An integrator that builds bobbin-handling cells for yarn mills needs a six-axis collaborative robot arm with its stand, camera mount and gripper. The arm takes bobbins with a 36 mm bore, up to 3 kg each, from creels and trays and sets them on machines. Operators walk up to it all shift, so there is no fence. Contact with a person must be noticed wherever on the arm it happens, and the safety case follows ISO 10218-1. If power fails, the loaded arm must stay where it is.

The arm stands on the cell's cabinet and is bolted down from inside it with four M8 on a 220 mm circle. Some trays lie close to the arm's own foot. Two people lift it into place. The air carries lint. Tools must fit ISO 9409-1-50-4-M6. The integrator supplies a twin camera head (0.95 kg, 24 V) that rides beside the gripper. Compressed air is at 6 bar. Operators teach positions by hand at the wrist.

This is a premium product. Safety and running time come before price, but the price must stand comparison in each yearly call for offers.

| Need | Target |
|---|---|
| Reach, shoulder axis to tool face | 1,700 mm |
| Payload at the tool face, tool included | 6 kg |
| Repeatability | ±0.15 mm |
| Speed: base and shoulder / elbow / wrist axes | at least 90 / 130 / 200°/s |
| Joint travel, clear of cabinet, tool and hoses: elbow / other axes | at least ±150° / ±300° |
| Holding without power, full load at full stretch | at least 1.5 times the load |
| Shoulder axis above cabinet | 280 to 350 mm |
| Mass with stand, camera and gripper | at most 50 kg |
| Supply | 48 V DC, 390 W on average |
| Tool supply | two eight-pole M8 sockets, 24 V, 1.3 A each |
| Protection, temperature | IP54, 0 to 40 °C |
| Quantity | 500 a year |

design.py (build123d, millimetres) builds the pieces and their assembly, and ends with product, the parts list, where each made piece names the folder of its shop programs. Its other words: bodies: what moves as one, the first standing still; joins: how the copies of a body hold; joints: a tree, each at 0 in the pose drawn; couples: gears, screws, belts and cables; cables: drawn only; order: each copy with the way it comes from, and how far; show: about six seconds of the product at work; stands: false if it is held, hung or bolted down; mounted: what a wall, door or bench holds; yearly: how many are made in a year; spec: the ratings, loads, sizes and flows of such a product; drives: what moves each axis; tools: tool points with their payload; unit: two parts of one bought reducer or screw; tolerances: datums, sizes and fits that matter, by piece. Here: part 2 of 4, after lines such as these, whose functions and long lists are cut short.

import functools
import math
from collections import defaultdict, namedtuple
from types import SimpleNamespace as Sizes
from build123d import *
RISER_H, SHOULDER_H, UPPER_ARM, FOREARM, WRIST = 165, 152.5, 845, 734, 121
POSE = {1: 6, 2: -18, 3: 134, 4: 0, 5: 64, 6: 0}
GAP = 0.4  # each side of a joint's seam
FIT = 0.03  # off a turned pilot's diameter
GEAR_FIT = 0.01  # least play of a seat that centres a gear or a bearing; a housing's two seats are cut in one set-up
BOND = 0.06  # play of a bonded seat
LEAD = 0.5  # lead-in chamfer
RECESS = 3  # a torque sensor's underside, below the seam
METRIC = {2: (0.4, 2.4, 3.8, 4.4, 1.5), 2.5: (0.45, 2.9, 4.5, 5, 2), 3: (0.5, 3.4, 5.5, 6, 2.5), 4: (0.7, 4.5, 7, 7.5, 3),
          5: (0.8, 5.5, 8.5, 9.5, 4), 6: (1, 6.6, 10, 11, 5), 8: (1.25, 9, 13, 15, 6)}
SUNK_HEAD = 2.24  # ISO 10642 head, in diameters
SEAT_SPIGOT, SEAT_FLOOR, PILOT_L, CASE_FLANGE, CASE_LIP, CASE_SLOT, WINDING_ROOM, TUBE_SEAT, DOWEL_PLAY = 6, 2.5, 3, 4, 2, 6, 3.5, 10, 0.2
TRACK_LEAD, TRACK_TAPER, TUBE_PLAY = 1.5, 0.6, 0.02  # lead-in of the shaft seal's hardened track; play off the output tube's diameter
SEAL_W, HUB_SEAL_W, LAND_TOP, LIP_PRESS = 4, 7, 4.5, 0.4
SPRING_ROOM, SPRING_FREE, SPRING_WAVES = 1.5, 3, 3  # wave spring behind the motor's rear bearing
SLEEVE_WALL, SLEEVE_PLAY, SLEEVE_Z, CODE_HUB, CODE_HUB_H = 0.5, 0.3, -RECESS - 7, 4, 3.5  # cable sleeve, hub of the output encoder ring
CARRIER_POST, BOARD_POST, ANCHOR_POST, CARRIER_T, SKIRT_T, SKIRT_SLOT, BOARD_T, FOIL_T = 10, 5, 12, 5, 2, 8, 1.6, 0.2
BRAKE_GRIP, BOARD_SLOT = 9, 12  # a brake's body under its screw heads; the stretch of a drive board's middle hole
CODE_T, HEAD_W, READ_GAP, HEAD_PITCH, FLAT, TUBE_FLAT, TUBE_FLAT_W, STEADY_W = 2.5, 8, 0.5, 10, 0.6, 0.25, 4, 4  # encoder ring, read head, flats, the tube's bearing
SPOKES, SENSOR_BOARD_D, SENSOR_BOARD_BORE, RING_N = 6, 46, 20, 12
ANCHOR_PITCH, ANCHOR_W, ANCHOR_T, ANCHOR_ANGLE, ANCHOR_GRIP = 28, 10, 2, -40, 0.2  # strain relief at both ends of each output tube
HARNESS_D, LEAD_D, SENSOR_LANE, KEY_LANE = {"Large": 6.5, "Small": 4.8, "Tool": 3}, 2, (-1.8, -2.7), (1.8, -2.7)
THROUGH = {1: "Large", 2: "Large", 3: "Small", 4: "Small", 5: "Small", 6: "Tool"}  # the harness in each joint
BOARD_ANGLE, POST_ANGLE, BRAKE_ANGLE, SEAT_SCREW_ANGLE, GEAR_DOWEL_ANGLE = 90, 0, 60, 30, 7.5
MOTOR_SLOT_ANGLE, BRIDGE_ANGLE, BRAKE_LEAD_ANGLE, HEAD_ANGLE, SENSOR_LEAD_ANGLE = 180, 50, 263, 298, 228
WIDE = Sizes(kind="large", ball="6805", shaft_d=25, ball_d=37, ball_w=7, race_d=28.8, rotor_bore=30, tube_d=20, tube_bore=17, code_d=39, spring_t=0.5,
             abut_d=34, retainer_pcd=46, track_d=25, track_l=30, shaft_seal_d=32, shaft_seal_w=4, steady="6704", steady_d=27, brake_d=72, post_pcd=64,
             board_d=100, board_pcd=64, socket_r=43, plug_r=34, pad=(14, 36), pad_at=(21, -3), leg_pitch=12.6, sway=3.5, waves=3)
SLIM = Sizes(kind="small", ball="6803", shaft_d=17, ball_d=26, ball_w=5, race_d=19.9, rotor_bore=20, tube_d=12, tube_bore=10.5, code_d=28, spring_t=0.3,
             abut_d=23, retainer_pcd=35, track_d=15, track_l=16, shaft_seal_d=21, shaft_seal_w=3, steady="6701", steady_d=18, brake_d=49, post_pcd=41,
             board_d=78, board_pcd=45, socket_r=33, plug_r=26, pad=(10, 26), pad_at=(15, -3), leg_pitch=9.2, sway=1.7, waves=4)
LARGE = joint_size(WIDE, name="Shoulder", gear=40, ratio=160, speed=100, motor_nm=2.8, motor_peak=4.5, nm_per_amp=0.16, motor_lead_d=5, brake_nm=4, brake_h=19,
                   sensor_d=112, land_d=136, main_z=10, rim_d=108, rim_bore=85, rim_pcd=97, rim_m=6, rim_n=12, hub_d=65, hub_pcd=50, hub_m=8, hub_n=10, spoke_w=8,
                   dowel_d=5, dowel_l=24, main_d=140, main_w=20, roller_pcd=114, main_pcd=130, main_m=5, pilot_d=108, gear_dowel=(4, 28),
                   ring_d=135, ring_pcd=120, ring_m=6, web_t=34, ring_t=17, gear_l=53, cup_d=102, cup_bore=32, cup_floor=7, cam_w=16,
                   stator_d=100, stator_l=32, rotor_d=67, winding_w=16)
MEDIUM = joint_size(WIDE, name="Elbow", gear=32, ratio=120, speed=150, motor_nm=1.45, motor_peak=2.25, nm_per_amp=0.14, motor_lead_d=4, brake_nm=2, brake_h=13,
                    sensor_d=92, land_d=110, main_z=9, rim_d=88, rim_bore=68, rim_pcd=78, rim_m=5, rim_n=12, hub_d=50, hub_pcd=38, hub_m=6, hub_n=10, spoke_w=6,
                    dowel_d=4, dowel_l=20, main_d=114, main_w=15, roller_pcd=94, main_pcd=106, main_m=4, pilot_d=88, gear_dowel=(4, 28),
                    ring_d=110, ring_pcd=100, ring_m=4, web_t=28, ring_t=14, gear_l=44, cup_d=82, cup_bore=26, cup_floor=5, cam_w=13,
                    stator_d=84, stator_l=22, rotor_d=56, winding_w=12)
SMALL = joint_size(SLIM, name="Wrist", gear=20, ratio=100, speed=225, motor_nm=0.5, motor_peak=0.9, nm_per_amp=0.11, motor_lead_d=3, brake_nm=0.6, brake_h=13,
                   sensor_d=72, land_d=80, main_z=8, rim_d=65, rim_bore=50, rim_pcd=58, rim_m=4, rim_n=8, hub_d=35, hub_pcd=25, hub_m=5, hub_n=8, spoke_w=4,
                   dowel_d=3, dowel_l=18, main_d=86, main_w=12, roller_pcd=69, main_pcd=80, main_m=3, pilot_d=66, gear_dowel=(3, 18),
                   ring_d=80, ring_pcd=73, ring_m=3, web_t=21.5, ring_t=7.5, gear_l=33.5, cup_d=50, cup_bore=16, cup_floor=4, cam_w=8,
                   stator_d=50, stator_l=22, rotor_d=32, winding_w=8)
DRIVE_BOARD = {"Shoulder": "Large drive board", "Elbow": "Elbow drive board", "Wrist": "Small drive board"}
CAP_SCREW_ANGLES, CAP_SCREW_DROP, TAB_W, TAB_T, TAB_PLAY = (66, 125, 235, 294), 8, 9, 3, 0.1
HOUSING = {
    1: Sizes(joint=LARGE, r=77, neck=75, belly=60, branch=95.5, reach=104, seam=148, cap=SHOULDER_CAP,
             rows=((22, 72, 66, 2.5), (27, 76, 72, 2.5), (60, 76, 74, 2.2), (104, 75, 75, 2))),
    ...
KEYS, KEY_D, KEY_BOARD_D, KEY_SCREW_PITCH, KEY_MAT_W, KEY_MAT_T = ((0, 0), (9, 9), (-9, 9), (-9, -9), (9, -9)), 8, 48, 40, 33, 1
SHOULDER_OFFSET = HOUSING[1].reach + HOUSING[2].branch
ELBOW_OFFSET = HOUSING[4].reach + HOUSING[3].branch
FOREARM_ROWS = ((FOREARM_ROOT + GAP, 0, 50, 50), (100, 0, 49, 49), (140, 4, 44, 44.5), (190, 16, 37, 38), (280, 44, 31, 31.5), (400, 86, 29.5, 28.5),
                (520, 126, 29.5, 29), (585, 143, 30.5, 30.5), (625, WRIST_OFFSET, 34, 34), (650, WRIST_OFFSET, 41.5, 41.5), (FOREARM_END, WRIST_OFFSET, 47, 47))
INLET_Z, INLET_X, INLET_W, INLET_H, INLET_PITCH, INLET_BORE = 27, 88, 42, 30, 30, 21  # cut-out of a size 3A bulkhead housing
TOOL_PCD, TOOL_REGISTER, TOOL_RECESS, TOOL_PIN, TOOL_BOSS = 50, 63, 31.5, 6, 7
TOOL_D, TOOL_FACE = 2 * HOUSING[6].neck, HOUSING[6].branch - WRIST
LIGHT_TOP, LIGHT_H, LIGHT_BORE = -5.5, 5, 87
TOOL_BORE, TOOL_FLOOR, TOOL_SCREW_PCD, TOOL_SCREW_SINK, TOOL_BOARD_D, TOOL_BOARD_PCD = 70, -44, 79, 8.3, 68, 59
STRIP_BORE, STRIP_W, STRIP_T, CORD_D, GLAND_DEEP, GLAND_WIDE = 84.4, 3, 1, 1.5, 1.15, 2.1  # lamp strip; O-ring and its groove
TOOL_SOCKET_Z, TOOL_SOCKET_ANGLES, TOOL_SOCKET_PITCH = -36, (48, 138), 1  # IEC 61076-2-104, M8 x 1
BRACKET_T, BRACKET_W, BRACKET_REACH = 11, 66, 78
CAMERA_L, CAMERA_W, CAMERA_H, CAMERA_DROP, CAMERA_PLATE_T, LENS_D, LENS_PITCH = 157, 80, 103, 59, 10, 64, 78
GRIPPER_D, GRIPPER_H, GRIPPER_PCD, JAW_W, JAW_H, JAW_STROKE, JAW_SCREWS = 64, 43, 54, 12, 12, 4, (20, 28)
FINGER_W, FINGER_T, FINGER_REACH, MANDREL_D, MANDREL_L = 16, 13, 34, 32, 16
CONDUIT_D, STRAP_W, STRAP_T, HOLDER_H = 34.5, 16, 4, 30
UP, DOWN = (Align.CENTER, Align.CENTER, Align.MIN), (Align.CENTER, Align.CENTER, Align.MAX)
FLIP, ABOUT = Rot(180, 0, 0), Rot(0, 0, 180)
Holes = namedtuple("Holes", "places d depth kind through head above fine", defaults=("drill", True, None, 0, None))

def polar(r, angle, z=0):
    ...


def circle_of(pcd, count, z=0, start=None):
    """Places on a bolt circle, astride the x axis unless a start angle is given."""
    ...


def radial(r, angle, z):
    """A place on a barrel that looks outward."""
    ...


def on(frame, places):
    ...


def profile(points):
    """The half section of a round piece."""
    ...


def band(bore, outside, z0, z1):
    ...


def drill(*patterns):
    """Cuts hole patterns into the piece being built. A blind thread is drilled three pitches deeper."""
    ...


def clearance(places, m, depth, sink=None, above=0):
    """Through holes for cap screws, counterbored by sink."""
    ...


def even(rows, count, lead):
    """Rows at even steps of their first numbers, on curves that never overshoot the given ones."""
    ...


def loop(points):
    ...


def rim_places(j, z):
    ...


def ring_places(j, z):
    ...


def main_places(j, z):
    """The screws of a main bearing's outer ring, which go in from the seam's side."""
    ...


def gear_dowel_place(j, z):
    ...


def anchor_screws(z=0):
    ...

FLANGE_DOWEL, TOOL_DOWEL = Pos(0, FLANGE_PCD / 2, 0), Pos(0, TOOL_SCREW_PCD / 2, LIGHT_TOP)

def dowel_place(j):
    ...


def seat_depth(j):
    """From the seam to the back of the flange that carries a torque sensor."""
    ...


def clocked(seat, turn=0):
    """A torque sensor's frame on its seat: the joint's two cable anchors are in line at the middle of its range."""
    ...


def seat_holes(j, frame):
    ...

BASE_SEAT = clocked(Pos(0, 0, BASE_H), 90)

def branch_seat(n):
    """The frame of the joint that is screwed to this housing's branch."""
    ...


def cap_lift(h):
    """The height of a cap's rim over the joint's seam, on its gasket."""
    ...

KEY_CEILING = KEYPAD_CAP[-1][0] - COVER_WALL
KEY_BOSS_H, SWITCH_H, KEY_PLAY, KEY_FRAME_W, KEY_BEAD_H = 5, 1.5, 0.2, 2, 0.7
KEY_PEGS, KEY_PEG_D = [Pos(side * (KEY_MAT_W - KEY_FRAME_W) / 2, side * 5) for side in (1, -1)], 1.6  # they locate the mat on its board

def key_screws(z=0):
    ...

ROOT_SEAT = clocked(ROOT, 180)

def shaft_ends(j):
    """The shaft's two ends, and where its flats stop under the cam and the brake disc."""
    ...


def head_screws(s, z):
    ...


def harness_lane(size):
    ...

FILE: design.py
def make_cable_anchor(size):
    """Harness and leads snap into its keyholes, so that twist and pull end here and not in their plugs."""
    with BuildPart() as anchor:
        with BuildSketch():
            SlotCenterToCenter(ANCHOR_PITCH, ANCHOR_W)
            with Locations(anchor_screws()):
                Circle(METRIC[3][1] / 2, mode=Mode.SUBTRACT)
            for lane, d, side in ((harness_lane(size), HARNESS_D[size], Align.MIN), (SENSOR_LANE, LEAD_D, Align.MAX), (KEY_LANE, LEAD_D, Align.MAX)):
                with Locations(lane):
                    Circle((d - ANCHOR_GRIP) / 2, mode=Mode.SUBTRACT)
                    Rectangle(0.65 * d, ANCHOR_W, align=(Align.CENTER, side), mode=Mode.SUBTRACT)
        extrude(amount=ANCHOR_T)
    return anchor.part


def round_board(d, bore, places, hole):
    with BuildPart() as board:
        with BuildSketch():
            Circle(d / 2)
            if bore:
                Circle(bore / 2, mode=Mode.SUBTRACT)
            with Locations(places):
                Circle(hole / 2, mode=Mode.SUBTRACT)
        extrude(amount=BOARD_T)
    return board.part


POLE_PITCH, POLE_HOLE = 6, 2.8  # pins of an MR60 header


def make_drive_board(s):
    """The plugs of the leads that come up the tube pass its middle slot, so the board comes off with no contact unpinned."""
    with BuildPart() as board:
        add(round_board(s.board_d, 0, circle_of(s.board_pcd, 3, 0, BOARD_ANGLE) + on(Rot(0, 0, ANCHOR_ANGLE), anchor_screws()), 3.2))
        with BuildSketch(), Locations(polar(-BOARD_SLOT / 2, BRIDGE_ANGLE)):
            SlotCenterToCenter(BOARD_SLOT, s.tube_d, rotation=BRIDGE_ANGLE)
        extrude(amount=BOARD_T, mode=Mode.SUBTRACT)
        if s.kind == "large":
            drill(Holes([on_top(s.socket_r, BRIDGE_ANGLE) * Pos(0, k * POLE_PITCH) for k in (-1, 0, 1)], POLE_HOLE, BOARD_T))
    return board.part


def make_sensor_board():
    return round_board(SENSOR_BOARD_D, SENSOR_BOARD_BORE, anchor_screws(), 3.2)


def tool_board_screws(z):
    return circle_of(TOOL_BOARD_PCD, 4, z, 20)


def make_tool_board():
    return round_board(TOOL_BOARD_D, 0, tool_board_screws(0), 3.2)


def make_key_board():
    with BuildPart() as board:
        add(round_board(KEY_BOARD_D, 0, key_screws(), 2.4))
        drill(Holes(on(Pos(0, 0, BOARD_T), KEY_PEGS), KEY_PEG_D, BOARD_T))
    return board.part


# ================================================================ tool flange and tool
def output_flange_profile():
    j, spigot = SMALL, (TOOL_BORE - FIT) / 2
    return [(j.rim_bore / 2, -seat_depth(j), LEAD), (spigot, -seat_depth(j), LEAD), (spigot, LIGHT_TOP), (TOOL_D / 2, LIGHT_TOP), (TOOL_D / 2, -GAP, 0.3),
            (j.sensor_d / 2, -GAP, 0.3), (j.sensor_d / 2, -RECESS), (j.rim_bore / 2, -RECESS)]


FLANGE_SEAT = clocked(Pos(), 180)


def output_flange_holes():
    return [*seat_holes(SMALL, FLANGE_SEAT), Holes(circle_of(TOOL_SCREW_PCD, 8, -GAP), 3, -GAP - LIGHT_TOP, "tap"),
            Holes([TOOL_DOWEL * Pos(0, 0, -GAP - LIGHT_TOP)], 3, -GAP - LIGHT_TOP, "ream")]


def make_output_flange():
    with BuildPart() as flange:
        revolve(profile(output_flange_profile()), Axis.Z)
        drill(*output_flange_holes())
    return flange.part


def light_ring_profile():
    """Bonded at both edges, it closes the channel of the lamp strip."""
    bore, top = LIGHT_BORE / 2 + BOND, LIGHT_TOP - 0.2
    return [(bore, LIGHT_TOP - LIGHT_H), (TOOL_D / 2, LIGHT_TOP - LIGHT_H), (TOOL_D / 2, top), (bore, top)]


def make_flange_seal():
    """An O-ring in a closed groove round the output flange's spigot, squeezed 23% across"""
    with BuildPart() as seal:
        with Locations((0, 0, LIGHT_TOP - GLAND_WIDE / 2)):
            Torus((TOOL_BORE + GLAND_DEEP) / 2, CORD_D / 2)
    return seal.part


STRIP_Z = LIGHT_TOP - LIGHT_H + 0.15
STRIP_CHANNEL = (LIGHT_TOP - LIGHT_H, STRIP_Z + STRIP_W + 0.15)
STRIP_LEAD = radial(STRIP_BORE / 2, 270, STRIP_Z + STRIP_W / 2) * Rot(0, -30, 0)


def make_lamp_strip():
    """An unbroken band of lamps, right behind the light ring"""
    return make_ring(STRIP_BORE, STRIP_BORE + 2 * STRIP_T, STRIP_Z, STRIP_Z + STRIP_W)


def make_light_ring():
    with BuildPart() as ring:
        revolve(profile(light_ring_profile()), Axis.Z)
    return ring.part


def tool_flange_profile():
    shoulder, register, gland = TOOL_FACE + TOOL_BOSS, (TOOL_REGISTER - FIT) / 2, TOOL_BORE / 2 + GLAND_DEEP
    return [(0, TOOL_FACE + 6), (TOOL_RECESS / 2, TOOL_FACE + 6), (TOOL_RECESS / 2, TOOL_FACE, LEAD), (register, TOOL_FACE, LEAD), (register, shoulder), (TOOL_D / 2, shoulder, 2),
            (TOOL_D / 2, LIGHT_TOP - LIGHT_H), (LIGHT_BORE / 2, LIGHT_TOP - LIGHT_H), (LIGHT_BORE / 2, LIGHT_TOP, 0.3), (gland, LIGHT_TOP, 0.3),
            (gland, LIGHT_TOP - GLAND_WIDE), (TOOL_BORE / 2, LIGHT_TOP - GLAND_WIDE), (TOOL_BORE / 2, TOOL_FLOOR), (0, TOOL_FLOOR)]


FACE = Pos(0, 0, TOOL_FACE) * Rot(0, 180, 0)  # the tool's frame: z out of the flange, x toward the camera


def tool_flange_holes():
    return [Holes(on(FACE, circle_of(TOOL_PCD, 4)), 6, 10, "tap", False), Holes([FACE * Pos(TOOL_PCD / 2, 0, 0)], TOOL_PIN, 7, "ream", False),
            clearance(circle_of(TOOL_SCREW_PCD, 8, LIGHT_TOP), 3, LIGHT_TOP - TOOL_FACE - TOOL_BOSS - TOOL_SCREW_SINK + 0.5), Holes(tool_board_screws(TOOL_FLOOR), 3, 6, "tap", False),
            Holes([STRIP_LEAD], LEAD_D + 0.5, 10, above=3), Holes([TOOL_DOWEL], 3, 4, "ream", False),
            Holes(on(FACE, circle_of(TOOL_SCREW_PCD, 8, -TOOL_BOSS)), METRIC[3][3], TOOL_SCREW_SINK, "pocket", False),
            Holes([radial(TOOL_D / 2, a, TOOL_SOCKET_Z) for a in TOOL_SOCKET_ANGLES], 8, (TOOL_D - TOOL_BORE) / 2 + 0.5, "tap", head=(12, 1.5), fine=TOOL_SOCKET_PITCH)]


def make_tool_flange():
    with BuildPart() as flange:
        revolve(profile(tool_flange_profile()), Axis.Z)
        revolve(band(STRIP_BORE, TOOL_D, *STRIP_CHANNEL), Axis.Z, mode=Mode.SUBTRACT)
        drill(*tool_flange_holes())
    return flange.part


PLATE = Pos(BRACKET_REACH, 0, 0) * Rot(0, -90, 0)  # on the camera plate's inner face; x toward the fingers
PLATE_LUG, LUG_H = 8, 26
PLATE_SCREWS, CAMERA_SCREWS = [(LUG_H - 7, y) for y in (-22, 0, 22)], [(x, y) for x in (-30, 42) for y in (-28, 28)]


def bracket_outline():
    with BuildSketch() as outline:
        Circle(BRACKET_W / 2)
        Rectangle(BRACKET_REACH, BRACKET_W, align=(Align.MIN, Align.CENTER))
    return outline.sketch


def tool_bracket_holes():
    return [clearance(circle_of(TOOL_PCD, 4, BRACKET_T), 6, BRACKET_T, 6.5), Holes([Pos(TOOL_PCD / 2, 0, BRACKET_T)], TOOL_PIN + 0.1, BRACKET_T),
            Holes(circle_of(GRIPPER_PCD, 2, BRACKET_T) + circle_of(GRIPPER_PCD, 1, BRACKET_T), 4, BRACKET_T, "tap"),
            clearance([PLATE * Pos(p) * FLIP for p in PLATE_SCREWS], 5, PLATE_LUG)]


def make_tool_bracket():
    with BuildPart() as bracket:
        extrude(bracket_outline(), BRACKET_T)
        with Locations((BRACKET_REACH - PLATE_LUG / 2, 0)):
            Box(PLATE_LUG, BRACKET_W, LUG_H, align=UP)
        revolve(profile([(0, -3), ((TOOL_RECESS - FIT) / 2, -3, LEAD), ((TOOL_RECESS - FIT) / 2, 0), (0, 0)]), Axis.Z)  # pilot
        drill(*tool_bracket_holes())
    return bracket.part


def camera_plate_holes():
    return [Holes([Pos(p) for p in PLATE_SCREWS], 5, CAMERA_PLATE_T, "tap"), clearance([Pos(p) for p in CAMERA_SCREWS], 4, CAMERA_PLATE_T, 4.5)]


def make_camera_plate():
    with BuildPart() as plate:
        with BuildSketch(), Locations((CAMERA_DROP - CAMERA_H / 2, 0)):
            RectangleRounded(CAMERA_H, CAMERA_W - 6, 3)
        extrude(amount=-CAMERA_PLATE_T)
        drill(*camera_plate_holes())
    return plate.part


def finger_outline(foot):
    """A third of the split mandrel that spreads in a bobbin's bore, alone or with its foot."""
    with BuildSketch() as outline:
        Circle(MANDREL_D / 2)
        if foot:
            Rectangle(FINGER_REACH, FINGER_W, align=(Align.MIN, Align.CENTER))
            fillet([v for v in outline.vertices() if 0 < v.X < FINGER_REACH and abs(v.Y) > 1], 4.5)
        Polygon((1, 0), (41, -40 * math.sqrt(3)), (41, 40 * math.sqrt(3)), align=None, mode=Mode.INTERSECT)
        Rectangle(10, MANDREL_D, mode=Mode.SUBTRACT)
    return outline.sketch


def finger_holes():
    return [clearance([Pos(x, 0, FINGER_T) for x in JAW_SCREWS], 3, FINGER_T, 3.5)]


def make_finger():
    with BuildPart() as finger:
        extrude(finger_outline(True), FINGER_T)
        extrude(finger_outline(False), FINGER_T + MANDREL_L)
        drill(*finger_holes())
    return finger.part


# ================================================================ bought parts of a joint
def double_d(j):
    with BuildSketch() as bore:
        Circle((j.shaft_d + BOND) / 2)
        Rectangle(j.shaft_d - 2 * FLAT + 2 * BOND, j.shaft_d + 1, mode=Mode.INTERSECT)
    return bore.sketch


def make_ring(bore, outside, z0, z1):
    with BuildPart() as ring:
        revolve(band(bore, outside, z0, z1), Axis.Z)
    return ring.part


def roller_track(j, play, low, high):
    """The two rings meet in a V where the crossed rollers run"""
    r, mid = j.roller_pcd / 2 + play, j.main_z + j.main_w / 2
    return [(r, low), (r, mid - 2), (r + 2, mid), (r, mid + 2), (r, high)]


def make_main_bearing_outer_ring(j):
    with BuildPart() as ring:
        revolve(profile([*roller_track(j, 0.05, j.main_z, j.web_z), (j.main_d / 2, j.web_z, LEAD), (j.main_d / 2, j.main_z)]), Axis.Z)
        drill(clearance(main_places(j, j.main_z), j.main_m, j.main_w))
    return ring.part


def make_main_bearing_inner_ring(j):
    """Its skirt centres the torque sensor's rim; the heads of the output screws lie in its step."""
    low, high = j.main_z - 2.5, j.web_z - 0.5
    with BuildPart() as ring:
        revolve(profile([*roller_track(j, 0, low, high), (j.pilot_d / 2, high), (j.pilot_d / 2, j.step_z), (j.rim_bore / 2, j.step_z), (j.rim_bore / 2, j.main_z, LEAD),
                         (j.rim_d / 2, j.main_z), (j.rim_d / 2, low, 0.3)]), Axis.Z)
        drill(clearance(rim_places(j, j.step_z), j.rim_m, j.step_z - j.main_z),
              Holes([dowel_place(j) * Pos(0, 0, RECESS + j.step_z)], j.dowel_d + DOWEL_PLAY, j.step_z - j.main_z))
    return ring.part


def make_flexspline(j):
    """Cup, rigid ring and cam are drawn round and without their teeth"""
    bore, boss, r, floor = j.cup_bore / 2, j.hub_d / 2, j.cup_d / 2, j.web_z + j.cup_floor
    with BuildPart() as cup:
        revolve(profile([(bore, j.web_z, 0.3), (boss, j.web_z), (boss, j.web_z + 1.5), (r, j.web_z + 1.5, 1), (r, j.cup_top),
                         (r - 0.8, j.cup_top), (r - 0.8, j.web_z + 2.3, 0.5), (boss, j.web_z + 2.3), (boss, floor), (bore, floor)]), Axis.Z)
        drill(clearance(circle_of(j.hub_pcd, j.hub_n, floor), j.hub_m, j.cup_floor))
    return cup.part


def make_circular_spline(j):
    teeth, spigot, low = j.cup_d / 2 + 0.1, (j.pilot_d - GEAR_FIT) / 2, j.ring_z - PILOT_L
    with BuildPart() as ring:
        revolve(profile([(teeth, low), (spigot, low, LEAD), (spigot, j.ring_z), (j.ring_d / 2, j.ring_z, LEAD), (j.ring_d / 2, j.case_z, LEAD), (teeth, j.case_z)]), Axis.Z)
        drill(clearance(ring_places(j, j.case_z), j.ring_m, j.ring_t), Holes([gear_dowel_place(j, j.case_z)], j.gear_dowel[0] + DOWEL_PLAY, j.ring_t))
    return ring.part


def make_wave_generator(j):
    """One end of its hub holds the shaft seal; the other bears on the inner ring of the motor's front bearing."""
    low, r, seat, end = j.cam_top - j.cam_w, j.cup_d / 2 - 0.85, j.shaft_seal_d / 2, j.cam_z + j.shaft_seal_w
    hub, clear, nose, bore, shaft = seat + 3, j.track_d / 2 + 1.5, j.race_d / 2 - 0.1, (j.shaft_d + BOND) / 2, shaft_ends(j)[0]
    with BuildPart() as cam:
        revolve(profile([(0, shaft), (clear, shaft), (clear, end), (seat, end), (seat, j.cam_z, 0.3), (hub, j.cam_z), (hub, low + j.cam_w / 2), (0.72 * r, low + j.cam_w / 2),
                         (0.72 * r, low), (r, low, LEAD), (r, j.cam_top), (nose, j.cam_top), (nose, j.front_z), (bore, j.front_z, 0.3), (bore, j.cam_top), (0, j.cam_top)]), Axis.Z)
        extrude(double_d(j), j.cam_top, mode=Mode.SUBTRACT)
    return cam.part


def make_stator(j):
    """Its iron stands on the case's floor; the lead leaves the upper end winding sideways."""
    bore, r, z0, z1, low = j.rotor_d / 2 + 0.6, (j.stator_d - BOND) / 2, j.floor_top, j.stator_z + j.stator_l, j.floor_top - WINDING_ROOM + 1
    with BuildPart() as stator:
        revolve(profile([(bore, z0), (bore + 1, z0), (bore + 1, low), (r - 2.5, low), (r - 2.5, z0), (r, z0, LEAD), (r, z1 - j.motor_lead_d),
                         (r - 1.5, z1 - j.motor_lead_d), (r - 1.5, z1, 1), (bore + 1, z1, 1), (bore + 1, z1 - 2), (bore, z1 - 2)]), Axis.Z)
    return stator.part


def make_rotor(j):
    with BuildPart() as rotor:
        revolve(profile([(j.rotor_bore / 2, j.stator_z + 2, LEAD), (j.rotor_d / 2, j.stator_z + 2), (j.rotor_d / 2, j.stator_z + j.stator_l - 2),
                         (j.rotor_bore / 2, j.stator_z + j.stator_l - 2)]), Axis.Z)
    return rotor.part


def make_ball_ring(seat, race, width):
    """One ring of a deep groove bearing, from its seat to the track; balls and seals are drawn in one with the outer ring"""
    r, mid = race / 2 + 0.05 * (seat > race), width / 2
    with BuildPart() as ring:
        revolve(profile([(seat / 2, 0, 0.3), (r, 0), (r, mid - 0.5), (r - 0.5, mid), (r, mid + 0.5), (r, width), (seat / 2, width, 0.3)]), Axis.Z)
    return ring.part


def make_wave_spring(s):
    """Drawn a tenth into the bearing and a tenth into the seat, on which it presses."""
    swing = (SPRING_ROOM - s.spring_t) / 2
    rims = [loop([polar(r, a, swing + (swing + 0.1) * math.cos(math.radians(SPRING_WAVES * a))) for a in range(0, 360, 10)]).edge() for r in (s.ball_d / 2 - 2, s.ball_d / 2 - 0.3)]
    with BuildPart() as spring:
        add(Solid.extrude(Face.make_surface_from_curves(*rims), (0, 0, s.spring_t)))
    return spring.part


def brake_threads(j):
    return Holes(circle_of(j.post_pcd, 3, j.brake_top, POST_ANGLE), 3, 7, "tap", False)


def make_brake(j):
    bore, disc = j.shaft_d / 2 + 4, j.post_pcd / 2 - 4
    with BuildPart() as brake:
        revolve(profile([(bore, j.brake_z), (j.brake_d / 2, j.brake_z), (j.brake_d / 2, j.brake_top, LEAD), (bore, j.brake_top), (bore, j.brake_z + 4.6),
                         (disc, j.brake_z + 4.6), (disc, j.brake_z + 1.9), (bore, j.brake_z + 1.9)]), Axis.Z)
        drill(brake_threads(j), clearance(circle_of(j.post_pcd, 3, j.brake_top, BRAKE_ANGLE), 3, j.brake_h, j.brake_h - BRAKE_GRIP))
    return brake.part


def make_brake_disc(j):
    z, hub, r = j.brake_z + 2, j.shaft_d / 2 + 3, j.post_pcd / 2 - 4.5
    with BuildPart() as disc:
        revolve(profile([(0, z), (r, z), (r, z + 2.5), (hub, z + 2.5), (hub, z + 9), (0, z + 9)]), Axis.Z)
        extrude(double_d(j), j.brake_top, mode=Mode.SUBTRACT)
    return disc.part


def make_motor_encoder_ring(s):
    with BuildPart() as ring:
        Cylinder(s.code_d / 2, CODE_T, align=UP)
        extrude(double_d(s), CODE_T, mode=Mode.SUBTRACT)
    return ring.part


def code_hub_thread(s):
    return Holes([radial(s.tube_d / 2 + CODE_HUB, 180, CODE_T + CODE_HUB_H / 2)], 2.5, CODE_HUB + 0.3, "tap")


def make_output_encoder_ring(s):
    with BuildPart() as ring:
        revolve(band(s.tube_d + GEAR_FIT, s.code_d, 0, CODE_T), Axis.Z)
        revolve(band(s.tube_d + GEAR_FIT, s.tube_d + 2 * CODE_HUB, CODE_T, CODE_T + CODE_HUB_H), Axis.Z)
        drill(code_hub_thread(s))
    return ring.part


HEAD_H = CARRIER_POST - READ_GAP


def head_threads(s):
    return Holes(head_screws(s, 0), 2, 6, "tap", False)


def make_read_head(s):
    """It hangs under the carrier and reads the rims of both rings."""
    with BuildPart() as head:
        with Locations((s.code_d / 2 + READ_GAP + HEAD_W / 2, 0)):
            Box(HEAD_W, HEAD_PITCH + 5, HEAD_H, align=DOWN)
        drill(head_threads(s))
    return head.part


def make_thermal_pad(s):
    """Under the bridge, a tenth thicker than its gap; drawn with the dents that the three gate drivers press into it."""
    with BuildPart() as pad:
        Box(*s.pad, 1.1 * BOARD_POST, align=UP)
        with Locations((0, 0, 1.1 * BOARD_POST)), GridLocations(0, s.leg_pitch, 1, 3):
            Box(s.pad[0], 6.5, 1.8, align=DOWN, mode=Mode.SUBTRACT)
    return pad.part


def make_seal(shaft, outside, low, top):
    """A lip seal, open toward the gear."""
    lip, r, t = shaft / 2 - LIP_PRESS, outside / 2 + 0.15, 0.3 * (top - low)
    with BuildPart() as seal:
        revolve(profile([(lip + 1, low), (r, low), (r, top), (r - abs(t), top), (r - abs(t), low + t), (lip + 1.7, low + t), (lip + 1, top - t / 2), (lip, top - t)]), Axis.Z)
    return seal.part


def make_lip_seal(j):
    return make_seal(j.land_d, j.seal_d, GAP + 0.3, GAP + SEAL_W)


def make_hub_seal(j):
    """Keeps the gear's grease off the spokes; its lip only flexes."""
    return make_seal(j.hub_d, j.rim_bore, j.main_z + 1, j.main_z + 1 + HUB_SEAL_W)


def make_shaft_seal(j):
    """Keeps the gear's grease out of the hollow motor shaft, and so off brake and encoders."""
    return make_seal(j.track_d, j.shaft_seal_d, j.shaft_seal_w, 0)


def make_seal_track(s):
    """A hardened needle bearing inner ring on the output tube. The shaft seal's lip passes clear of the tube and its flat, and rides up the taper."""
    bore, r = s.tube_d / 2, s.track_d / 2
    with BuildPart() as track:
        revolve(profile([(bore, 0, 0.3), (r - TRACK_TAPER, 0), (r, TRACK_LEAD), (r, s.track_l - TRACK_LEAD), (r - TRACK_TAPER, s.track_l), (bore, s.track_l, 0.3)]), Axis.Z)
    return track.part


def make_gauge_foil(j):
    """A flexible circuit whose four arms carry shear gauges to the middle of the spokes; its tail, soldered to the sensor board, is left off"""
    with BuildPart() as foil:
        with BuildSketch():
            Circle(min(j.hub_d + 2, SENSOR_BOARD_D) / 2)
            for angle in (60, 120):
                Rectangle(j.rim_bore - 3, j.spoke_w - 1, rotation=angle)
            Circle(SENSOR_BOARD_BORE / 2, mode=Mode.SUBTRACT)
            with Locations(anchor_screws()):
                Circle(3.1, mode=Mode.SUBTRACT)
        extrude(amount=FOIL_T)
    return foil.part


# header with its keyed plug, mated: across, along, high
PLUGS = {"Large harness plug": (8, 31, 17.5), "Small harness plug": (8, 22, 17.5), "Tool harness plug": (5.8, 12.4, 9.8), "Large motor plug": (8, 19, 22), "Small motor plug": (5, 12, 17.5),
         "Signal plug": (4.2, 10.5, 7), "Sensor plug": (4.2, 18.2, 7), "Encoder plug": (4.2, 15.7, 7), "Brake plug": (4.2, 5.7, 7), "Lamp plug": (4.2, 8.2, 7), "Socket plug": (4.5, 18, 8)}


def make_plug(name):
    across, along, high = PLUGS[name]
    with BuildPart() as plug:
        Box(across, along, 0.6 * high, align=UP)
        Box(across - 1, along - 2, high, align=UP)
        with Locations((across / 2, 0, high / 2)):
            Box(1.6, 3, 0.4 * high, align=UP)
    return plug.part


# ================================================================ bought parts outside
INLET_L, HOOD_L, GLAND_L, PLUG_W = 19, 54, 26, 27


def make_base_socket():
    with BuildPart() as socket:
        Box(PLUG_W + 1, INLET_PITCH + 9, 3, align=UP)
        Box(PLUG_W - 4, PLUG_W - 4, INLET_L + 6, align=UP)
        fillet(socket.edges().filter_by(Axis.Z), 3)
        with Locations((0, 0, INLET_L)):
            Box(PLUG_W + 5, PLUG_W - 5, 9, align=DOWN)  # locking lever
        Cylinder(7, 3, align=DOWN)
        drill(clearance(circle_of(INLET_PITCH, 2, 3), 3, 3))
    return socket.part


def make_base_plug():
    with BuildPart() as hood:
        Box(PLUG_W, PLUG_W, HOOD_L, align=UP)
        fillet(hood.edges().filter_by(Axis.Z), 4)
        chamfer(hood.edges().group_by(Axis.Z)[-1], 2)
        with BuildSketch(*(Plane(radial(PLUG_W / 2, a, HOOD_L / 2 + 2)) for a in (90, 270))):
            RectangleRounded(HOOD_L - 16, PLUG_W - 11, 2)
        extrude(amount=-0.6, mode=Mode.SUBTRACT)  # a sunk panel in each side
        with BuildSketch(Plane.XY.offset(HOOD_L)):
            RegularPolygon(13, 6)
        extrude(amount=GLAND_L - 10)
        revolve(profile([(0, HOOD_L), (10, HOOD_L), (10, HOOD_L + GLAND_L, 4), (0, HOOD_L + GLAND_L)]), Axis.Z)
        with BuildSketch():
            RectangleRounded(PLUG_W - 4, PLUG_W - 4, 3)
        extrude(amount=6, mode=Mode.SUBTRACT)
    return hood.part


def make_tool_socket():
    with BuildPart() as socket:
        revolve(profile([(0, -9), (4, -9), (4, 0), (5.5, 0), (5.5, 3, 0.5), (4.5, 3), (4.5, 7), (3.2, 7), (3.2, 3), (0, 3)]), Axis.Z)
    return socket.part


CAMERA_X = BRACKET_REACH + CAMERA_PLATE_T
LENSES = [CAMERA_X + CAMERA_L / 2 + side * LENS_PITCH / 2 for side in (-1, 1)]
CAMERA_TOP, CAMERA_PLUG_H = CAMERA_DROP - CAMERA_H, 24
LIGHT_GLAND = Pos(CAMERA_X + CAMERA_L / 2, CAMERA_W / 2 + 1, CAMERA_DROP - 18)  # where the ring lights' leads go in


def camera_threads():
    return Holes([PLATE * Pos(x, y, -CAMERA_PLATE_T) for x, y in CAMERA_SCREWS], 4, 9, "tap", False)


def make_camera():
    with BuildPart() as camera:
        with Locations((CAMERA_X + CAMERA_L / 2, 0, CAMERA_TOP)):
            Box(CAMERA_L, CAMERA_W, CAMERA_H - 14, align=UP)
        chamfer(camera.edges().filter_by(Axis.Z), 3)
        chamfer(camera.edges().group_by(Axis.Z)[-1], 2)
        for x in LENSES:
            with BuildSketch(Plane.XY.offset(CAMERA_DROP)), Locations((x, 0)):
                RectangleRounded(LENS_PITCH - 3, CAMERA_W - 5, 3)
            extrude(amount=-15)  # ring light frame
            with Locations((x, 0, CAMERA_DROP)):
                Cylinder(LENS_D / 2, 3, align=DOWN, mode=Mode.SUBTRACT)
                Cylinder(LENS_D / 4, 8, align=DOWN, mode=Mode.SUBTRACT)
                with GridLocations(LENS_D, LENS_D, 2, 2):
                    Cylinder(2.7, 2, align=UP)
            with Locations((x, 0, CAMERA_TOP)):
                Box(16, 18, 12, align=DOWN)
                Cone(4.5, 7, CAMERA_PLUG_H, align=DOWN)
                for rib in range(4):  # of the plug's boot
                    with Locations((0, 0, 1.5 + 2.8 * rib - CAMERA_PLUG_H)):
                        Cylinder(5.6 + 0.3 * rib, 1.4)
        with Locations(Pos(CAMERA_X + CAMERA_L / 2, 0, CAMERA_DROP - 21) * Rot(90, 0, 0)):
            Cylinder(2.2, CAMERA_W + 2.4)  # three screw heads in each side
            with GridLocations(110, 0, 2, 1):
                Cylinder(1.8, CAMERA_W + 1)
        with Locations(LIGHT_GLAND):
            Box(14, 10, 8, align=UP)
        drill(camera_threads())
    return camera.part


JAW_ANGLES, PORT_ANGLES, PORT_Z, JAW_INNER = (0, 120, 240), (305, 255), 13, 10
SWITCH_ANGLE, SWITCH_R, SWITCH_Z, GRIPPER_GRIP = 210, 43, 10, 27
PORTS = [radial(GRIPPER_D / 2 - 4, a, PORT_Z) for a in PORT_ANGLES]


def jaw_section(play):
    """The T of a base jaw, on the plane across its stroke."""
    with BuildSketch(Plane.YZ) as tee:
        with Locations((0, GRIPPER_H - JAW_H - play)):
            Rectangle(JAW_W + 2 * play, JAW_H + 0.5 + play, align=(Align.CENTER, Align.MIN))
            Rectangle(JAW_W + 4 + 2 * play, 6 + 2 * play, align=(Align.CENTER, Align.MIN))
    return tee.sketch


def make_gripper():
    r = GRIPPER_D / 2
    with BuildPart() as gripper:
        revolve(profile([(0, 0), (r - 3, 0), (r - 3, 22), (r + 3, 22, 1), (r + 3, GRIPPER_H, 1), (0, GRIPPER_H)]), Axis.Z)
        with BuildSketch():
            RegularPolygon(r, 6, major_radius=False, rotation=30)
        extrude(amount=GRIPPER_H, mode=Mode.INTERSECT)  # six flats round the jaws' guides
        for angle in JAW_ANGLES:
            extrude(Rot(0, 0, angle) * Pos(JAW_INNER, 0) * jaw_section(0.04), r, mode=Mode.SUBTRACT)
            with Locations(Rot(0, 0, angle) * Pos(JAW_SCREWS[0] + JAW_STROKE / 2, 0, GRIPPER_H - JAW_H)):
                Box(6 + JAW_STROKE, 6.2, 8.4, mode=Mode.SUBTRACT)  # way of the jaw's wedge hook
        mounts = on(Pos(0, 0, GRIPPER_H - BRACKET_T), tool_bracket_holes()[2].places)
        drill(clearance(mounts, 4, GRIPPER_H, GRIPPER_H - GRIPPER_GRIP), Holes(PORTS, 5, 5, "tap", False, (10, 0), 2))
        with Locations([p * Rot(0, 0, math.degrees(math.atan2(p.position.Y, p.position.X))) for p in mounts]):
            Box(r, METRIC[4][3], GRIPPER_H - GRIPPER_GRIP, align=(Align.MIN, Align.CENTER, Align.MAX), mode=Mode.SUBTRACT)  # the screws' heads lie in open notches
    return gripper.part


def make_jaw_switch():
    """A proximity switch in its clamp, on the gripper's side."""
    with BuildPart() as switch:
        with BuildSketch(Plane.XY.offset(23)):
            with Locations((SWITCH_R - 4, 0)):
                RectangleRounded(18, 13, 2)
            Circle(GRIPPER_D / 2 + 3, mode=Mode.SUBTRACT)
        extrude(amount=17)
        with Locations((SWITCH_R, 0, SWITCH_Z)):
            Cone(2.5, 4, 24 - SWITCH_Z, align=UP)
        with Locations(radial(SWITCH_R + 5, 0, 34)):
            Cylinder(2.7, 4)  # head of the clamp's screw
    return switch.part


def jaw_threads():
    return Holes([Pos(x, 0, GRIPPER_H + 0.5) for x in JAW_SCREWS], 3, 8, "tap", False)


def make_gripper_jaw():
    with BuildPart() as jaw:
        extrude(Pos(JAW_INNER, 0) * jaw_section(0), GRIPPER_D / 2 - JAW_INNER)
        with Locations((JAW_SCREWS[0], 0, GRIPPER_H - JAW_H)):
            Box(6, 6, 8)
        drill(jaw_threads())
    return jaw.part


ELBOW_H, ELBOW_L, ELBOW_TURN = 12, 20, -132


def make_air_fitting():
    with BuildPart() as fitting:
        Cylinder(2.5, 4, align=DOWN)
        Cylinder(4.5, ELBOW_H + 6, align=UP)
        with Locations(Pos(0, 0, ELBOW_H) * Rot(0, -90, 0)):
            Cone(4, 6, ELBOW_L, align=UP)
    return fitting.part

def forearm_at(z):
    """The frame on the forearm's centre line, and the half sizes square to it."""
    rows = even(FOREARM_ROWS, 600, 1)
    k = min(range(599), key=lambda i: abs(rows[i][0] - z))
    (z0, y0, a, b), (z1, y1, _, _) = rows[k:k + 2]
    lean = math.atan2(y1 - y0, z1 - z0)
    return Pos(0, y0, z0) * Rot(-math.degrees(lean), 0, 0), b, a * math.cos(lean)


def make_strap(a, b, angle):
    """A rubber-lined band with two buckles and the seat of a conduit holder."""
    with BuildPart() as strap:
        with BuildSketch():
            Ellipse(a + STRAP_T, b + STRAP_T)
            with Locations(Rot(0, 0, angle)):
                Rectangle(max(a, b) + STRAP_T + 1, 34, align=(Align.MIN, Align.CENTER))
                RectangleRounded(16, 2 * (a + STRAP_T + 6), 3)
            Ellipse(a, b, mode=Mode.SUBTRACT)
        extrude(amount=STRAP_W / 2, both=True)
    return strap.part


def make_conduit_holder():
    r = CONDUIT_D / 2
    with BuildPart() as holder:
        with BuildSketch():
            Circle(r + 6)
            Rectangle(HOLDER_H - 1, 26, align=(Align.MAX, Align.CENTER))
            RectangleRounded(20, CONDUIT_D + 24, 4)
            Circle(r + 0.3, mode=Mode.SUBTRACT)
        extrude(amount=STRAP_W / 2 + 1, both=True)
        drill(Holes([Pos(10, y) * Rot(0, 90, 0) for y in (r + 7, -r - 7)], 5, 4, above=3))
    return holder.part


# ================================================================ standard parts
def make_screw(name):
    """ISO 4762, ISO 10642, ISO 4026 or a tapping screw, by its name."""
    standard, size = name.split()[:2]
    d, length = (float(v) for v in size.lstrip("M").split("x"))
    with BuildPart() as screw:
        if standard == "ISO10642":
            top, r = 0, SUNK_HEAD * d / 2
            revolve(profile([(0, -length), (d / 2, -length, 0.12 * d), (d / 2, d / 2 - r), (r, 0), (0, 0)]), Axis.Z)
        elif standard == "ISO4026":
            top = 0
            revolve(profile([(0, -length), (d / 2, -length, 0.2 * d), (d / 2, 0, 0.1 * d), (0, 0)]), Axis.Z)
        else:
            top, r = (d, METRIC[d][2] / 2) if standard == "ISO4762" else (0.8 * d, 0.95 * d)
            revolve(profile([(0, -length), (d / 2, -length, 0.12 * d), (d / 2, 0), (r, 0), (r, top, 0.1 * d), (0, top)]), Axis.Z)
        with BuildSketch(Plane.XY.offset(top)):
            RegularPolygon((METRIC[d][4] if standard == "ISO4762" else (0.52 if standard == "ISO4026" else 0.64) * d) / 2, 6, major_radius=False)
        extrude(amount=-0.5 * d, mode=Mode.SUBTRACT)
    return screw.part


def make_dowel(d, length):
    with BuildPart() as dowel:
        revolve(profile([(0, 0), (d / 2, 0, d / 10), (d / 2, length, d / 10), (0, length)]), Axis.Z)
    return dowel.part


def make_insert():
    return make_ring(3, 4.1, -TAB_T, 0)


POST_STUD = 5


def spacer_thread(length):
    return Holes([Pos(0, 0, length)], 3, length if length == ANCHOR_POST else min(length - 0.8, 6.5))


def make_spacer(length):
    with BuildPart() as spacer:
        with BuildSketch():
            RegularPolygon(2.5, 6, major_radius=False)
        extrude(amount=length)
        if length != ANCHOR_POST:
            Cylinder(1.5, POST_STUD, align=DOWN)
        drill(spacer_thread(length))
    return spacer.part


# ================================================================ frames
def frame(origin, x, z):
    return Location(Plane(origin, x, z))


SITE = Rot(0, 0, -90)  # the riser, with the base socket on its +x side
LINK = {1: SITE * Pos(0, 0, RISER_H + SHOULDER_H) * Rot(0, 0, 180 + POSE[1])}
LINK[2] = LINK[1] * Rot(0, POSE[2], 0)
LINK[3] = LINK[2] * Pos(0, SHOULDER_OFFSET - ELBOW_OFFSET, UPPER_ARM) * Rot(0, POSE[3], 0)
LINK[4] = LINK[3] * Rot(0, 0, POSE[4])
LINK[5] = LINK[4] * Pos(0, 0, FOREARM) * Rot(0, POSE[5], 0)
LINK[6] = LINK[5] * Rot(0, 0, POSE[6])
BODY = ("base", "shoulder", "upper arm", "elbow", "forearm", "wrist", "flange")
BASE = SITE * Pos(0, 0, RISER_H)
# each joint: the frame and body of its housing, and of the link on its output
HOME = {1: (LINK[1] * frame((0, 0, -HOUSING[1].branch), (0, 1, 0), (0, 0, 1)), "shoulder"),
        2: (LINK[2] * frame((0, HOUSING[1].reach, 0), (0, 0, 1), (0, 1, 0)), "upper arm"),
        3: (LINK[2] * frame((0, SHOULDER_OFFSET - HOUSING[3].branch, UPPER_ARM), (0, 0, -1), (0, 1, 0)), "upper arm"),
        4: (LINK[3] * frame((0, 0, HOUSING[4].branch), (0, 1, 0), (0, 0, -1)), "elbow"),
        5: (LINK[4] * frame((0, HOUSING[6].reach, FOREARM), (0, 0, -1), (0, 1, 0)), "forearm"),
        6: (LINK[5] * frame((0, 0, HOUSING[6].branch), (0, 1, 0), (0, 0, -1)), "wrist")}
FLANGE = LINK[6] * frame((0, 0, HOUSING[6].branch), (0, 1, 0), (0, 0, -1))
OUTPUT = {1: (BASE * BASE_SEAT, "base"), 2: (HOME[1][0] * clocked(branch_seat(1)), "shoulder"), 3: (HOME[4][0] * clocked(branch_seat(4)), "elbow"),
          4: (LINK[4] * ROOT_SEAT, "forearm"), 5: (HOME[6][0] * clocked(branch_seat(6)), "wrist"), 6: (FLANGE * FLANGE_SEAT, "flange")}
# gear, motor and drive board face away from the branch: the plugs that hang under the board stand over the low side of the rim, in the open
PACK = {n: (home * ABOUT, body) for n, (home, body) in HOME.items()}
TUBE = LINK[2] * Pos(0, SHOULDER_OFFSET, 0)
TOOL = FLANGE * FACE
GRIPPER = TOOL * Pos(0, 0, BRACKET_T)
ENTRY, ENTRY_H = SITE * Pos(-95, -215, 0), 18  # where the conduit leaves the cabinet's top


def make_cable_entry():
    with BuildPart() as entry:
        with BuildSketch():
            RectangleRounded(52, 72, 5)
            Circle(CONDUIT_D / 2 + 0.3, mode=Mode.SUBTRACT)
        extrude(amount=ENTRY_H)
    return entry.part


def spot(place, point=(0, 0, 0)):
    return [round(v, 4) for v in (place * Pos(point)).position]


def way(place, direction=(0, 0, 1)):
    return [round(v, 7) for v in ((place * Pos(direction)).position - place.position).normalized()]


# ================================================================ pieces
def made(name, material, finish, **more):
    return {name: {"folder": name.lower().replace(" ", "_"), "material": material, "finish": finish, **more}}


def bought(name, what, material, finish, grams, *threads):
    return {name: {"bought": what, "material": material, "finish": finish, "grams": grams, **({"threads": [t for ts in threads for t in ts]} if threads else {})}}


def female(h):
    return [{"male": False, "d": h.d, "pitch": METRIC[h.d][0], "from": spot(p), "to": spot(p, (0, 0, -h.depth))} for p in h.places]


def male(d, length, fine=None):
    return [{"male": True, "d": d, "pitch": fine or METRIC[d][0], "from": [0, 0, 0], "to": [0, 0, -length]}]


CAST, WROUGHT, WHITE, WHITE_PLASTIC, SATIN = "aluminium A356", "aluminium 6061-T6", "#f1f1ec paint", "#f1f1ec plastic", "aluminium"  # all castings are heat-treated to T6
# Crossed roller bearings, lip seals, brakes and the reducers' flanges are made to order in these sizes
# grams, from like catalogue parts: bearing rings, cup, rigid ring, cam, stator, rotor, brake, brake disc, seal
GRAMS = {"Shoulder": (720, 580, 310, 740, 600, 800, 450, 420, 60, 14), "Elbow": (340, 330, 140, 430, 300, 450, 240, 270, 45, 10), "Wrist": (175, 125, 60, 185, 85, 155, 65, 125, 20, 6)}


def joint_pieces(j):
    outer, inner, cup, ring, cam, stator, rotor, brake, disc, seal = GRAMS[j.name]
    gear = f"strain wave reducer component set, high-torque type, size {j.gear}, {j.ratio}:1"
    bearing = f"sealed crossed roller bearing {j.rim_bore}x{j.main_d}x{j.main_w}"
    motor = f"frameless servo motor {j.stator_d}x{j.stator_l}, 48 V, {j.motor_nm} N m rated at {j.motor_nm / j.nm_per_amp:.1f} A"
    holding = f"spring-applied holding brake {j.brake_nm} N m, 48 V 10 W"
    return {**made(f"{j.name} torque sensor", "aluminium 7075-T6", "aluminium"), **made(f"{j.name} output tube", "stainless steel 304", "stainless steel"),
            **made(f"{j.name} motor case", WROUGHT, "aluminium"), **made(f"{j.name} motor shaft", "stainless steel 303", "stainless steel"),
            **made(f"{j.name} brake seat", WROUGHT, "aluminium"), **made(f"{j.name} cable sleeve", "PA6", "ivory plastic"),
            **made(f"{j.name} encoder carrier", WROUGHT, "aluminium"), **made(DRIVE_BOARD[j.name], "FR4", "green"),
            **bought(f"{j.name} main bearing outer ring", bearing, "bearing steel 100Cr6", "steel", outer),
            **bought(f"{j.name} main bearing inner ring", bearing, "bearing steel 100Cr6", "steel", inner),
            **bought(f"{j.name} flexspline", gear, "alloy steel 42CrMo4", "steel", cup), **bought(f"{j.name} circular spline", gear, "ductile iron", "steel", ring),
            **bought(f"{j.name} wave generator", gear, "bearing steel 100Cr6", "steel", cam),
            **bought(f"{j.name} stator", motor, "steel", "copper", stator), **bought(f"{j.name} rotor", motor, "steel", "blackened steel", rotor),
            **bought(f"{j.name} brake", holding, "steel", "zinc steel", brake, female(brake_threads(j))), **bought(f"{j.name} brake disc", holding, "steel", "blackened steel", disc),
            **bought(f"{j.name} lip seal", f"rotary lip seal {j.land_d}x{j.seal_d}x{SEAL_W}", "rubber NBR", "black rubber", seal),
            **bought(f"{j.name} hub seal", f"rotary lip seal {j.hub_d}x{j.rim_bore}x{HUB_SEAL_W}", "rubber NBR", "black rubber", seal),
            **bought(f"{j.name} gauge foil", f"strain gauge foil, two full bridges of 350 ohm, {j.rim_bore} mm", "PET", "#c98a2b plastic", 1)}


def rear_pieces(s):
    size, steady = s.kind.capitalize(), f"sealed thin ball bearing {s.steady}-2RS, {s.tube_d}x{s.steady_d}x{STEADY_W}"
    spring = bought(f"{size} wave spring", f"wave spring washer for a {s.ball_d} mm bearing, {SPRING_FREE} mm free, {2 * s.shaft_d} N at {SPRING_ROOM} mm", "spring steel", "steel", round(s.ball_d * s.spring_t / 25.5, 2))
    spring[f"{size} wave spring"]["flexible"] = True
    return {f"{size} bearing inner ring": {"bought": f"BEARING {s.ball}"}, f"{size} bearing outer ring": {"bought": f"BEARING {s.ball}"}, **spring,  # 2RS, with rubbing seals
            **bought(f"{size} tube bearing inner ring", steady, "bearing steel 100Cr6", "steel", s.tube_d / 10), **bought(f"{size} tube bearing outer ring", steady, "bearing steel 100Cr6", "steel", s.tube_d / 5),
            **bought(f"{size} shaft seal", f"rotary lip seal {s.track_d}x{s.shaft_seal_d}x{s.shaft_seal_w}", "rubber FKM", "black rubber", s.tube_d / 10),
            **bought(f"{size} seal track", f"inner ring IR {s.tube_d}x{s.track_d}x{s.track_l}, 60 HRC, plunge-ground for a lip seal", "bearing steel 100Cr6", "steel",
                     round((s.track_d ** 2 - s.tube_d ** 2) * s.track_l / 165)),
            **made(f"{size} bearing retainer", "stainless steel 304", "stainless steel"),
            **bought(f"{size} thermal pad", f"thermal gap pad {s.pad[0]}x{s.pad[1]}, soft silicone, 6 W/mK", "silicone", "grey rubber", round(s.pad[0] * s.pad[1] / 60)),
            **bought(f"{size} motor encoder ring", f"incremental magnetic encoder ring {s.shaft_d}x{s.code_d}", "stainless steel 430", "blackened steel", round(s.code_d / 3)),
            **bought(f"{size} output encoder ring", f"absolute magnetic encoder ring {s.tube_d}x{s.code_d}, 20 bit, with hub", "stainless steel 430", "blackened steel", round(s.code_d / 1.8),
                     female(code_hub_thread(s))),
            **bought(f"{size} encoder head", f"twin magnetic encoder read head for {s.code_d} mm rings, 5 V supply, 3.3 V signals, multi-turn (Wiegand counter, needs no supply)", "PBT-GF30", "black plastic", 4,
                     female(head_threads(s)))}


CONNECTOR = "connector size 3A: bulkhead housing, locking lever, hood and gland; 3 poles of 40 A, 4 of 10 A and earth"
GRIPPER_NAME, KIT = "three-jaw gripper with its air cylinder, size 64, 40 mm bore, 6 bar", "conduit holder with strap, size 29"
PIECES = {**made("Riser", "aluminium 6063-T6", SATIN), **made("Base", CAST, "#b9b8b4 paint"), **made("Forearm", CAST, WHITE),
          **{k: v for n in HOUSING for k, v in made(f"J{n} housing", CAST, WHITE).items()},
          **{k: v for j in (LARGE, MEDIUM, SMALL) for k, v in {**joint_pieces(j), **made(f"{j.name} cap", "PC-ABS", WHITE_PLASTIC), **made(f"{j.name} gasket", "foam", "grey rubber")}.items()},
          **{k: v for j in (LARGE, MEDIUM) for side in ("left", "right") for k, v in made(f"{j.name} collar {side}", "PC-ABS", WHITE_PLASTIC).items()},
          **rear_pieces(WIDE), **rear_pieces(SLIM),
          **made("Keypad cap", "PC-ABS", WHITE_PLASTIC), **made("Keypad", "silicone", "light grey rubber"), **made("Arm tube", WROUGHT, SATIN), **made("Tube flange", WROUGHT, SATIN),
          **made("Output flange", WROUGHT, SATIN), **made("Tool flange", WROUGHT, SATIN), **made("Light ring", "acrylic", "#f4f0ff plastic"),
          **made("Sensor board", "FR4", "green"), **made("Tool board", "FR4", "green"), **made("Key board", "FR4", "green"),
          **made("Tool bracket", WROUGHT, "black anodised"), **made("Camera plate", WROUGHT, "black anodised"), **made("Finger", "stainless steel 303", "stainless steel"),
          **bought("Large harness plug", "Micro-Fit 3.0 header and plug, 18 poles of 8.5 A", "PA6", "black plastic", 8),
          **bought("Small harness plug", "Micro-Fit 3.0 header and plug, 12 poles of 8.5 A", "PA6", "black plastic", 5),
          **bought("Tool harness plug", "JST XH header and plug, 4 poles of 3 A", "PA6", "ivory plastic", 1),
          **bought("Encoder plug", "JST GH header and plug, 10 poles", "PA6", "ivory plastic", 1), **bought("Lamp plug", "JST GH header and plug, 4 poles", "PA6", "ivory plastic", 1),
          **bought("Lamp strip", f"flexible RGB LED strip, chip on board, {STRIP_W} mm wide, 24 V 1.5 W", "silicone", "white rubber", 2),
          **bought("Large motor plug", "MR60 header and plug, 3 poles of 30 A, 60 A peak", "PA6", "yellow plastic", 8),
          **bought("Small motor plug", "Micro-Fit 3.0 header and plug, 3 poles of 8.5 A", "PA6", "black plastic", 2),
          **bought("Signal plug", "JST GH header and plug, 6 poles", "PA6", "ivory plastic", 1), **bought("Brake plug", "JST GH header and plug, 2 poles", "PA6", "ivory plastic", 1),
          **bought("Sensor plug", "JST GH header and plug, 12 poles", "PA6", "ivory plastic", 1),
          **bought("Socket plug", "JST PH header and plug, 8 poles", "PA6", "ivory plastic", 1), **bought("Base socket", CONNECTOR, "zinc", "nickel", 70),
          **bought("Base plug", CONNECTOR, "zinc", "nickel", 130),
          **bought("Tool socket", "M8 panel socket, 8 poles, 24 V", "brass C360", "blackened steel", 6, male(8, 9, TOOL_SOCKET_PITCH)),
          **bought("Camera", "twin camera head, 24 V 8 W", WROUGHT, "black paint", 950, female(camera_threads())),
          **bought("Ring light window", "twin camera head, 24 V 8 W", "acrylic", "#d9dfb5 plastic", 8),
          **bought("Gripper", GRIPPER_NAME, "aluminium 7075-T6", "#5b5238 paint", 340, female(Holes(PORTS, 5, 5))),
          **bought("Gripper jaw", GRIPPER_NAME, "case-hardening steel 16MnCr5", "blackened steel", 28, female(jaw_threads())),
          **bought("Jaw switch", GRIPPER_NAME, "PBT-GF30", "black plastic", 5),
          **bought("Air fitting", "push-in swivel elbow M5 for 6 mm hose", "PBT-GF30", "black plastic", 6, male(5, 4)),
          **bought("Tube strap", KIT, "rubber EPDM", "#ecebe2 plastic", 35), **bought("Forearm strap", KIT, "rubber EPDM", "#ecebe2 plastic", 26),
          **bought("Wrist strap", KIT, "rubber EPDM", "#ecebe2 plastic", 25), **bought("Conduit holder", KIT, "PA6", "#ecebe2 plastic", 25),
          **bought("Flange seal", f"O-ring {TOOL_BORE}x{CORD_D}", "rubber NBR", "black rubber", 0.5),
          **made("Base cover", "aluminium 5052-H32", SATIN), **made("Base gasket", "foam", "grey rubber"),
          **{k: v for size in HARNESS_D for k, v in made(f"{size} cable anchor", "acetal (POM)", "black plastic").items()},
          **bought("Conduit end sleeve", "end sleeve for conduit size 29", "PA6", "#ecebe2 plastic", 6),
          **bought("Cable entry", "cable entry frame for conduit size 29", "PA6", "black plastic", 50),
          **{k: v for length in (BOARD_POST, CARRIER_POST) for k, v in bought(f"Spacer M3x{length}", f"hexagon spacer M3x{length}, male and female", "brass C360", "nickel", length / 5,
                                                                             male(3, POST_STUD), female(spacer_thread(length))).items()},
          **bought(f"Spacer M3x{ANCHOR_POST}", f"hexagon spacer M3x{ANCHOR_POST}, female and female", "brass C360", "nickel", 1.5, female(spacer_thread(ANCHOR_POST))),
          "Insert": {"bought": "INSERT M3x3"}}

# ================================================================ copies, joins and order of assembly
PLACES, BODIES, JOINS, ORDER = defaultdict(list), {b: [] for b in BODY}, [], []


def copy(piece, body, place):
    PLACES[piece].append(place)
    BODIES.setdefault(body, []).append(f"{piece}-{len(PLACES[piece])}")
    return BODIES[body][-1]


def step(copies, place=None, travel=0):
    """Copies go in along a frame's z; a negative travel brings them from below."""
    copies = [copies] if isinstance(copies, str) else list(copies)
    return {"put": copies, "from": way(place, (0, 0, travel)), "travel": abs(travel)} if travel else {"put": copies}


def group(name, steps):
    ORDER.append({"group": name, "steps": steps})
    return f"@{name}"


def fasten(size, body, places, kind="Cap screw", travel=60):
    """Steps that drive screws home, those of one direction together. Cap screws are of class 12.9."""
    piece = f"{kind} {size}" + ("" if kind == "Tapping screw" else ", thread lock")  # a dry nylon patch, which leaves the covers unharmed
    PIECES[piece] = {"bought": {"Cap screw": "ISO4762", "Countersunk screw": "ISO10642", "Set screw": "ISO4026", "Tapping screw": "TAPPING"}[kind] + " " + size}
    together = defaultdict(list)
    for place in places:
        together[tuple(round(v, 4) for v in way(place))].append((copy(piece, body, place), place))
    return [step([name for name, _ in screws], screws[0][1], travel) for screws in together.values()]


def fasten_round(size, body, centre, places, kind="Cap screw"):
    """Screws of a flange at the end of a link come in from the side, one by one."""
    steps = []
    for place in places:
        up = Vector(way(place))
        aside = place.position - centre.position
        aside = (aside - up * aside.dot(up)).normalized()
        steps.append({"put": fasten(size, body, [place], kind)[0]["put"], "path": [list(up * 42), list(aside * 65)]})
    return steps


def screw_size(m, grip, most):
    """The longest stock screw that goes no further than most into its thread."""
    return f"M{m}x{max(n for n in (4, 5, 6, 8, 10, 12, 16, 20, 25, 30, 35, 40, 45, 50, 55) if n <= grip + most)}"


def dowel(d, length, body, place, host, sunk=None):
    PIECES[f"Dowel {d}x{length}"] = {"bought": f"ISO2338 {d}x{length}"}
    pin = copy(f"Dowel {d}x{length}", body, place * Pos(0, 0, -(sunk or length / 2)))
    JOINS.append([pin, host, "press"])
    return step(pin, place, 8 * length)


def board_with_plugs(name, piece, body, place, plugs):
    board = copy(piece, body, place)
    steps = [step(board)]
    for kind, at in plugs:
        plug = copy(kind, body, place * at)
        JOINS.append([plug, board, "solder"])  # the header is soldered, and the plug, drawn in one with it, pulls out
        steps.append(step(plug, place * at, 20))
    return board, group(name, steps)


def on_top(r, angle):
    return Rot(0, 0, angle) * Pos(r, 0, BOARD_T)


def underneath(r, angle):
    return Rot(0, 0, angle) * Pos(r, 0, 0) * FLIP


def drive_plugs(j):
    """The small plugs and the tube's harness plug stand on top; the branch's and the motor's hang at the rim, with their latches outward."""
    size, r = j.kind.capitalize(), j.plug_r
    return {"branch": (f"{size} harness plug", underneath(j.socket_r, 0)),
            "tube": ("Large harness plug", on_top(41, 180)) if j is LARGE else ("Small harness plug", on_top(30, 180)),
            "motor": (f"{size} motor plug", underneath(j.socket_r, BRIDGE_ANGLE)), "brake": ("Brake plug", on_top(r, BRAKE_LEAD_ANGLE)),
            "encoder": ("Encoder plug", on_top(r, HEAD_ANGLE)), "sensor": ("Sensor plug", on_top(r + 5, SENSOR_LEAD_ANGLE))}


SENSOR_BOARD = Pos(0, 0, -RECESS - BOARD_POST) * Rot(0, 180, 0)
SENSOR_PLUG = on_top(16, 270)
LOW_ANCHOR = Pos(0, 0, -RECESS - 2 * BOARD_POST - BOARD_T - ANCHOR_T)
TOOL_BOARD = FLANGE * Pos(0, 0, TOOL_FLOOR + BOARD_POST)
SOCKET_PLUG_R, LAMP_PLUG_R = 16.5, 26
TOOL_PLUGS = {"harness": ("Tool harness plug", on_top(harness_lane("Tool")[1], 90)), "keys": ("Signal plug", on_top(10.5, 305)),
              **{f"socket {k}": ("Socket plug", on_top(SOCKET_PLUG_R, a)) for k, a in enumerate(TOOL_SOCKET_ANGLES, 1)}, "lamps": ("Lamp plug", on_top(LAMP_PLUG_R, 270))}
KEY_CAP = HOME[6][0] * Pos(0, 0, cap_lift(HOUSING[6]))
KEY_BOARD, KEY_PLUG = KEY_CAP * Pos(0, 0, KEY_CEILING - KEY_BOSS_H - BOARD_T), underneath(9, 270)
JOINT_PARTS = {}
CLEAR = 260  # out of the deepest housing


def high_anchor(j):
    return Rot(0, 0, ANCHOR_ANGLE) * Pos(0, 0, j.board_z + BOARD_T + ANCHOR_POST)


def spacers(length, body, places, travel=20):
    return step([copy(f"Spacer M3x{length}", body, p) for p in places], places[0], travel)


def build_sensor(n):
    """The torque sensor with its tube, gauges and board, as it is calibrated.
    The tube's bond cures in a jig that holds its far end within 0.02 mm of the rim's axis."""
    j, (out, body) = HOUSING[n].joint, OUTPUT[n]
    sensor, sleeve, tube = (copy(f"{j.name} {p}", body, at) for p, at in (("torque sensor", out), ("cable sleeve", out), ("output tube", HOME[n][0])))
    foil = copy(f"{j.name} gauge foil", body, out * Pos(0, 0, -RECESS - FOIL_T))
    _, amplifier = board_with_plugs(f"J{n} sensor board", "Sensor board", body, out * SENSOR_BOARD, [("Sensor plug", SENSOR_PLUG)])
    track = copy(f"{j.kind.capitalize()} seal track", body, out * Pos(0, 0, j.track_z))
    JOINS.extend([[tube, sensor, "glue"], [foil, sensor, "glue"], [sleeve, tube, "glue"], [track, tube, "glue"]])
    return group(f"J{n} torque sensor", [
        step(sensor), step(tube, out, 30), step(track, out, 200), step(sleeve, out, 200), step(foil, out, -10),
        spacers(BOARD_POST, body, on(out * FLIP, anchor_screws(RECESS))), step(amplifier, out, -10),
        spacers(BOARD_POST, body, on(out * SENSOR_BOARD, anchor_screws(BOARD_T))), step(copy(f"{THROUGH[n]} cable anchor", body, out * LOW_ANCHOR), out, -10),
        *fasten("M3x5", body, on(out * LOW_ANCHOR * FLIP, anchor_screws()))])
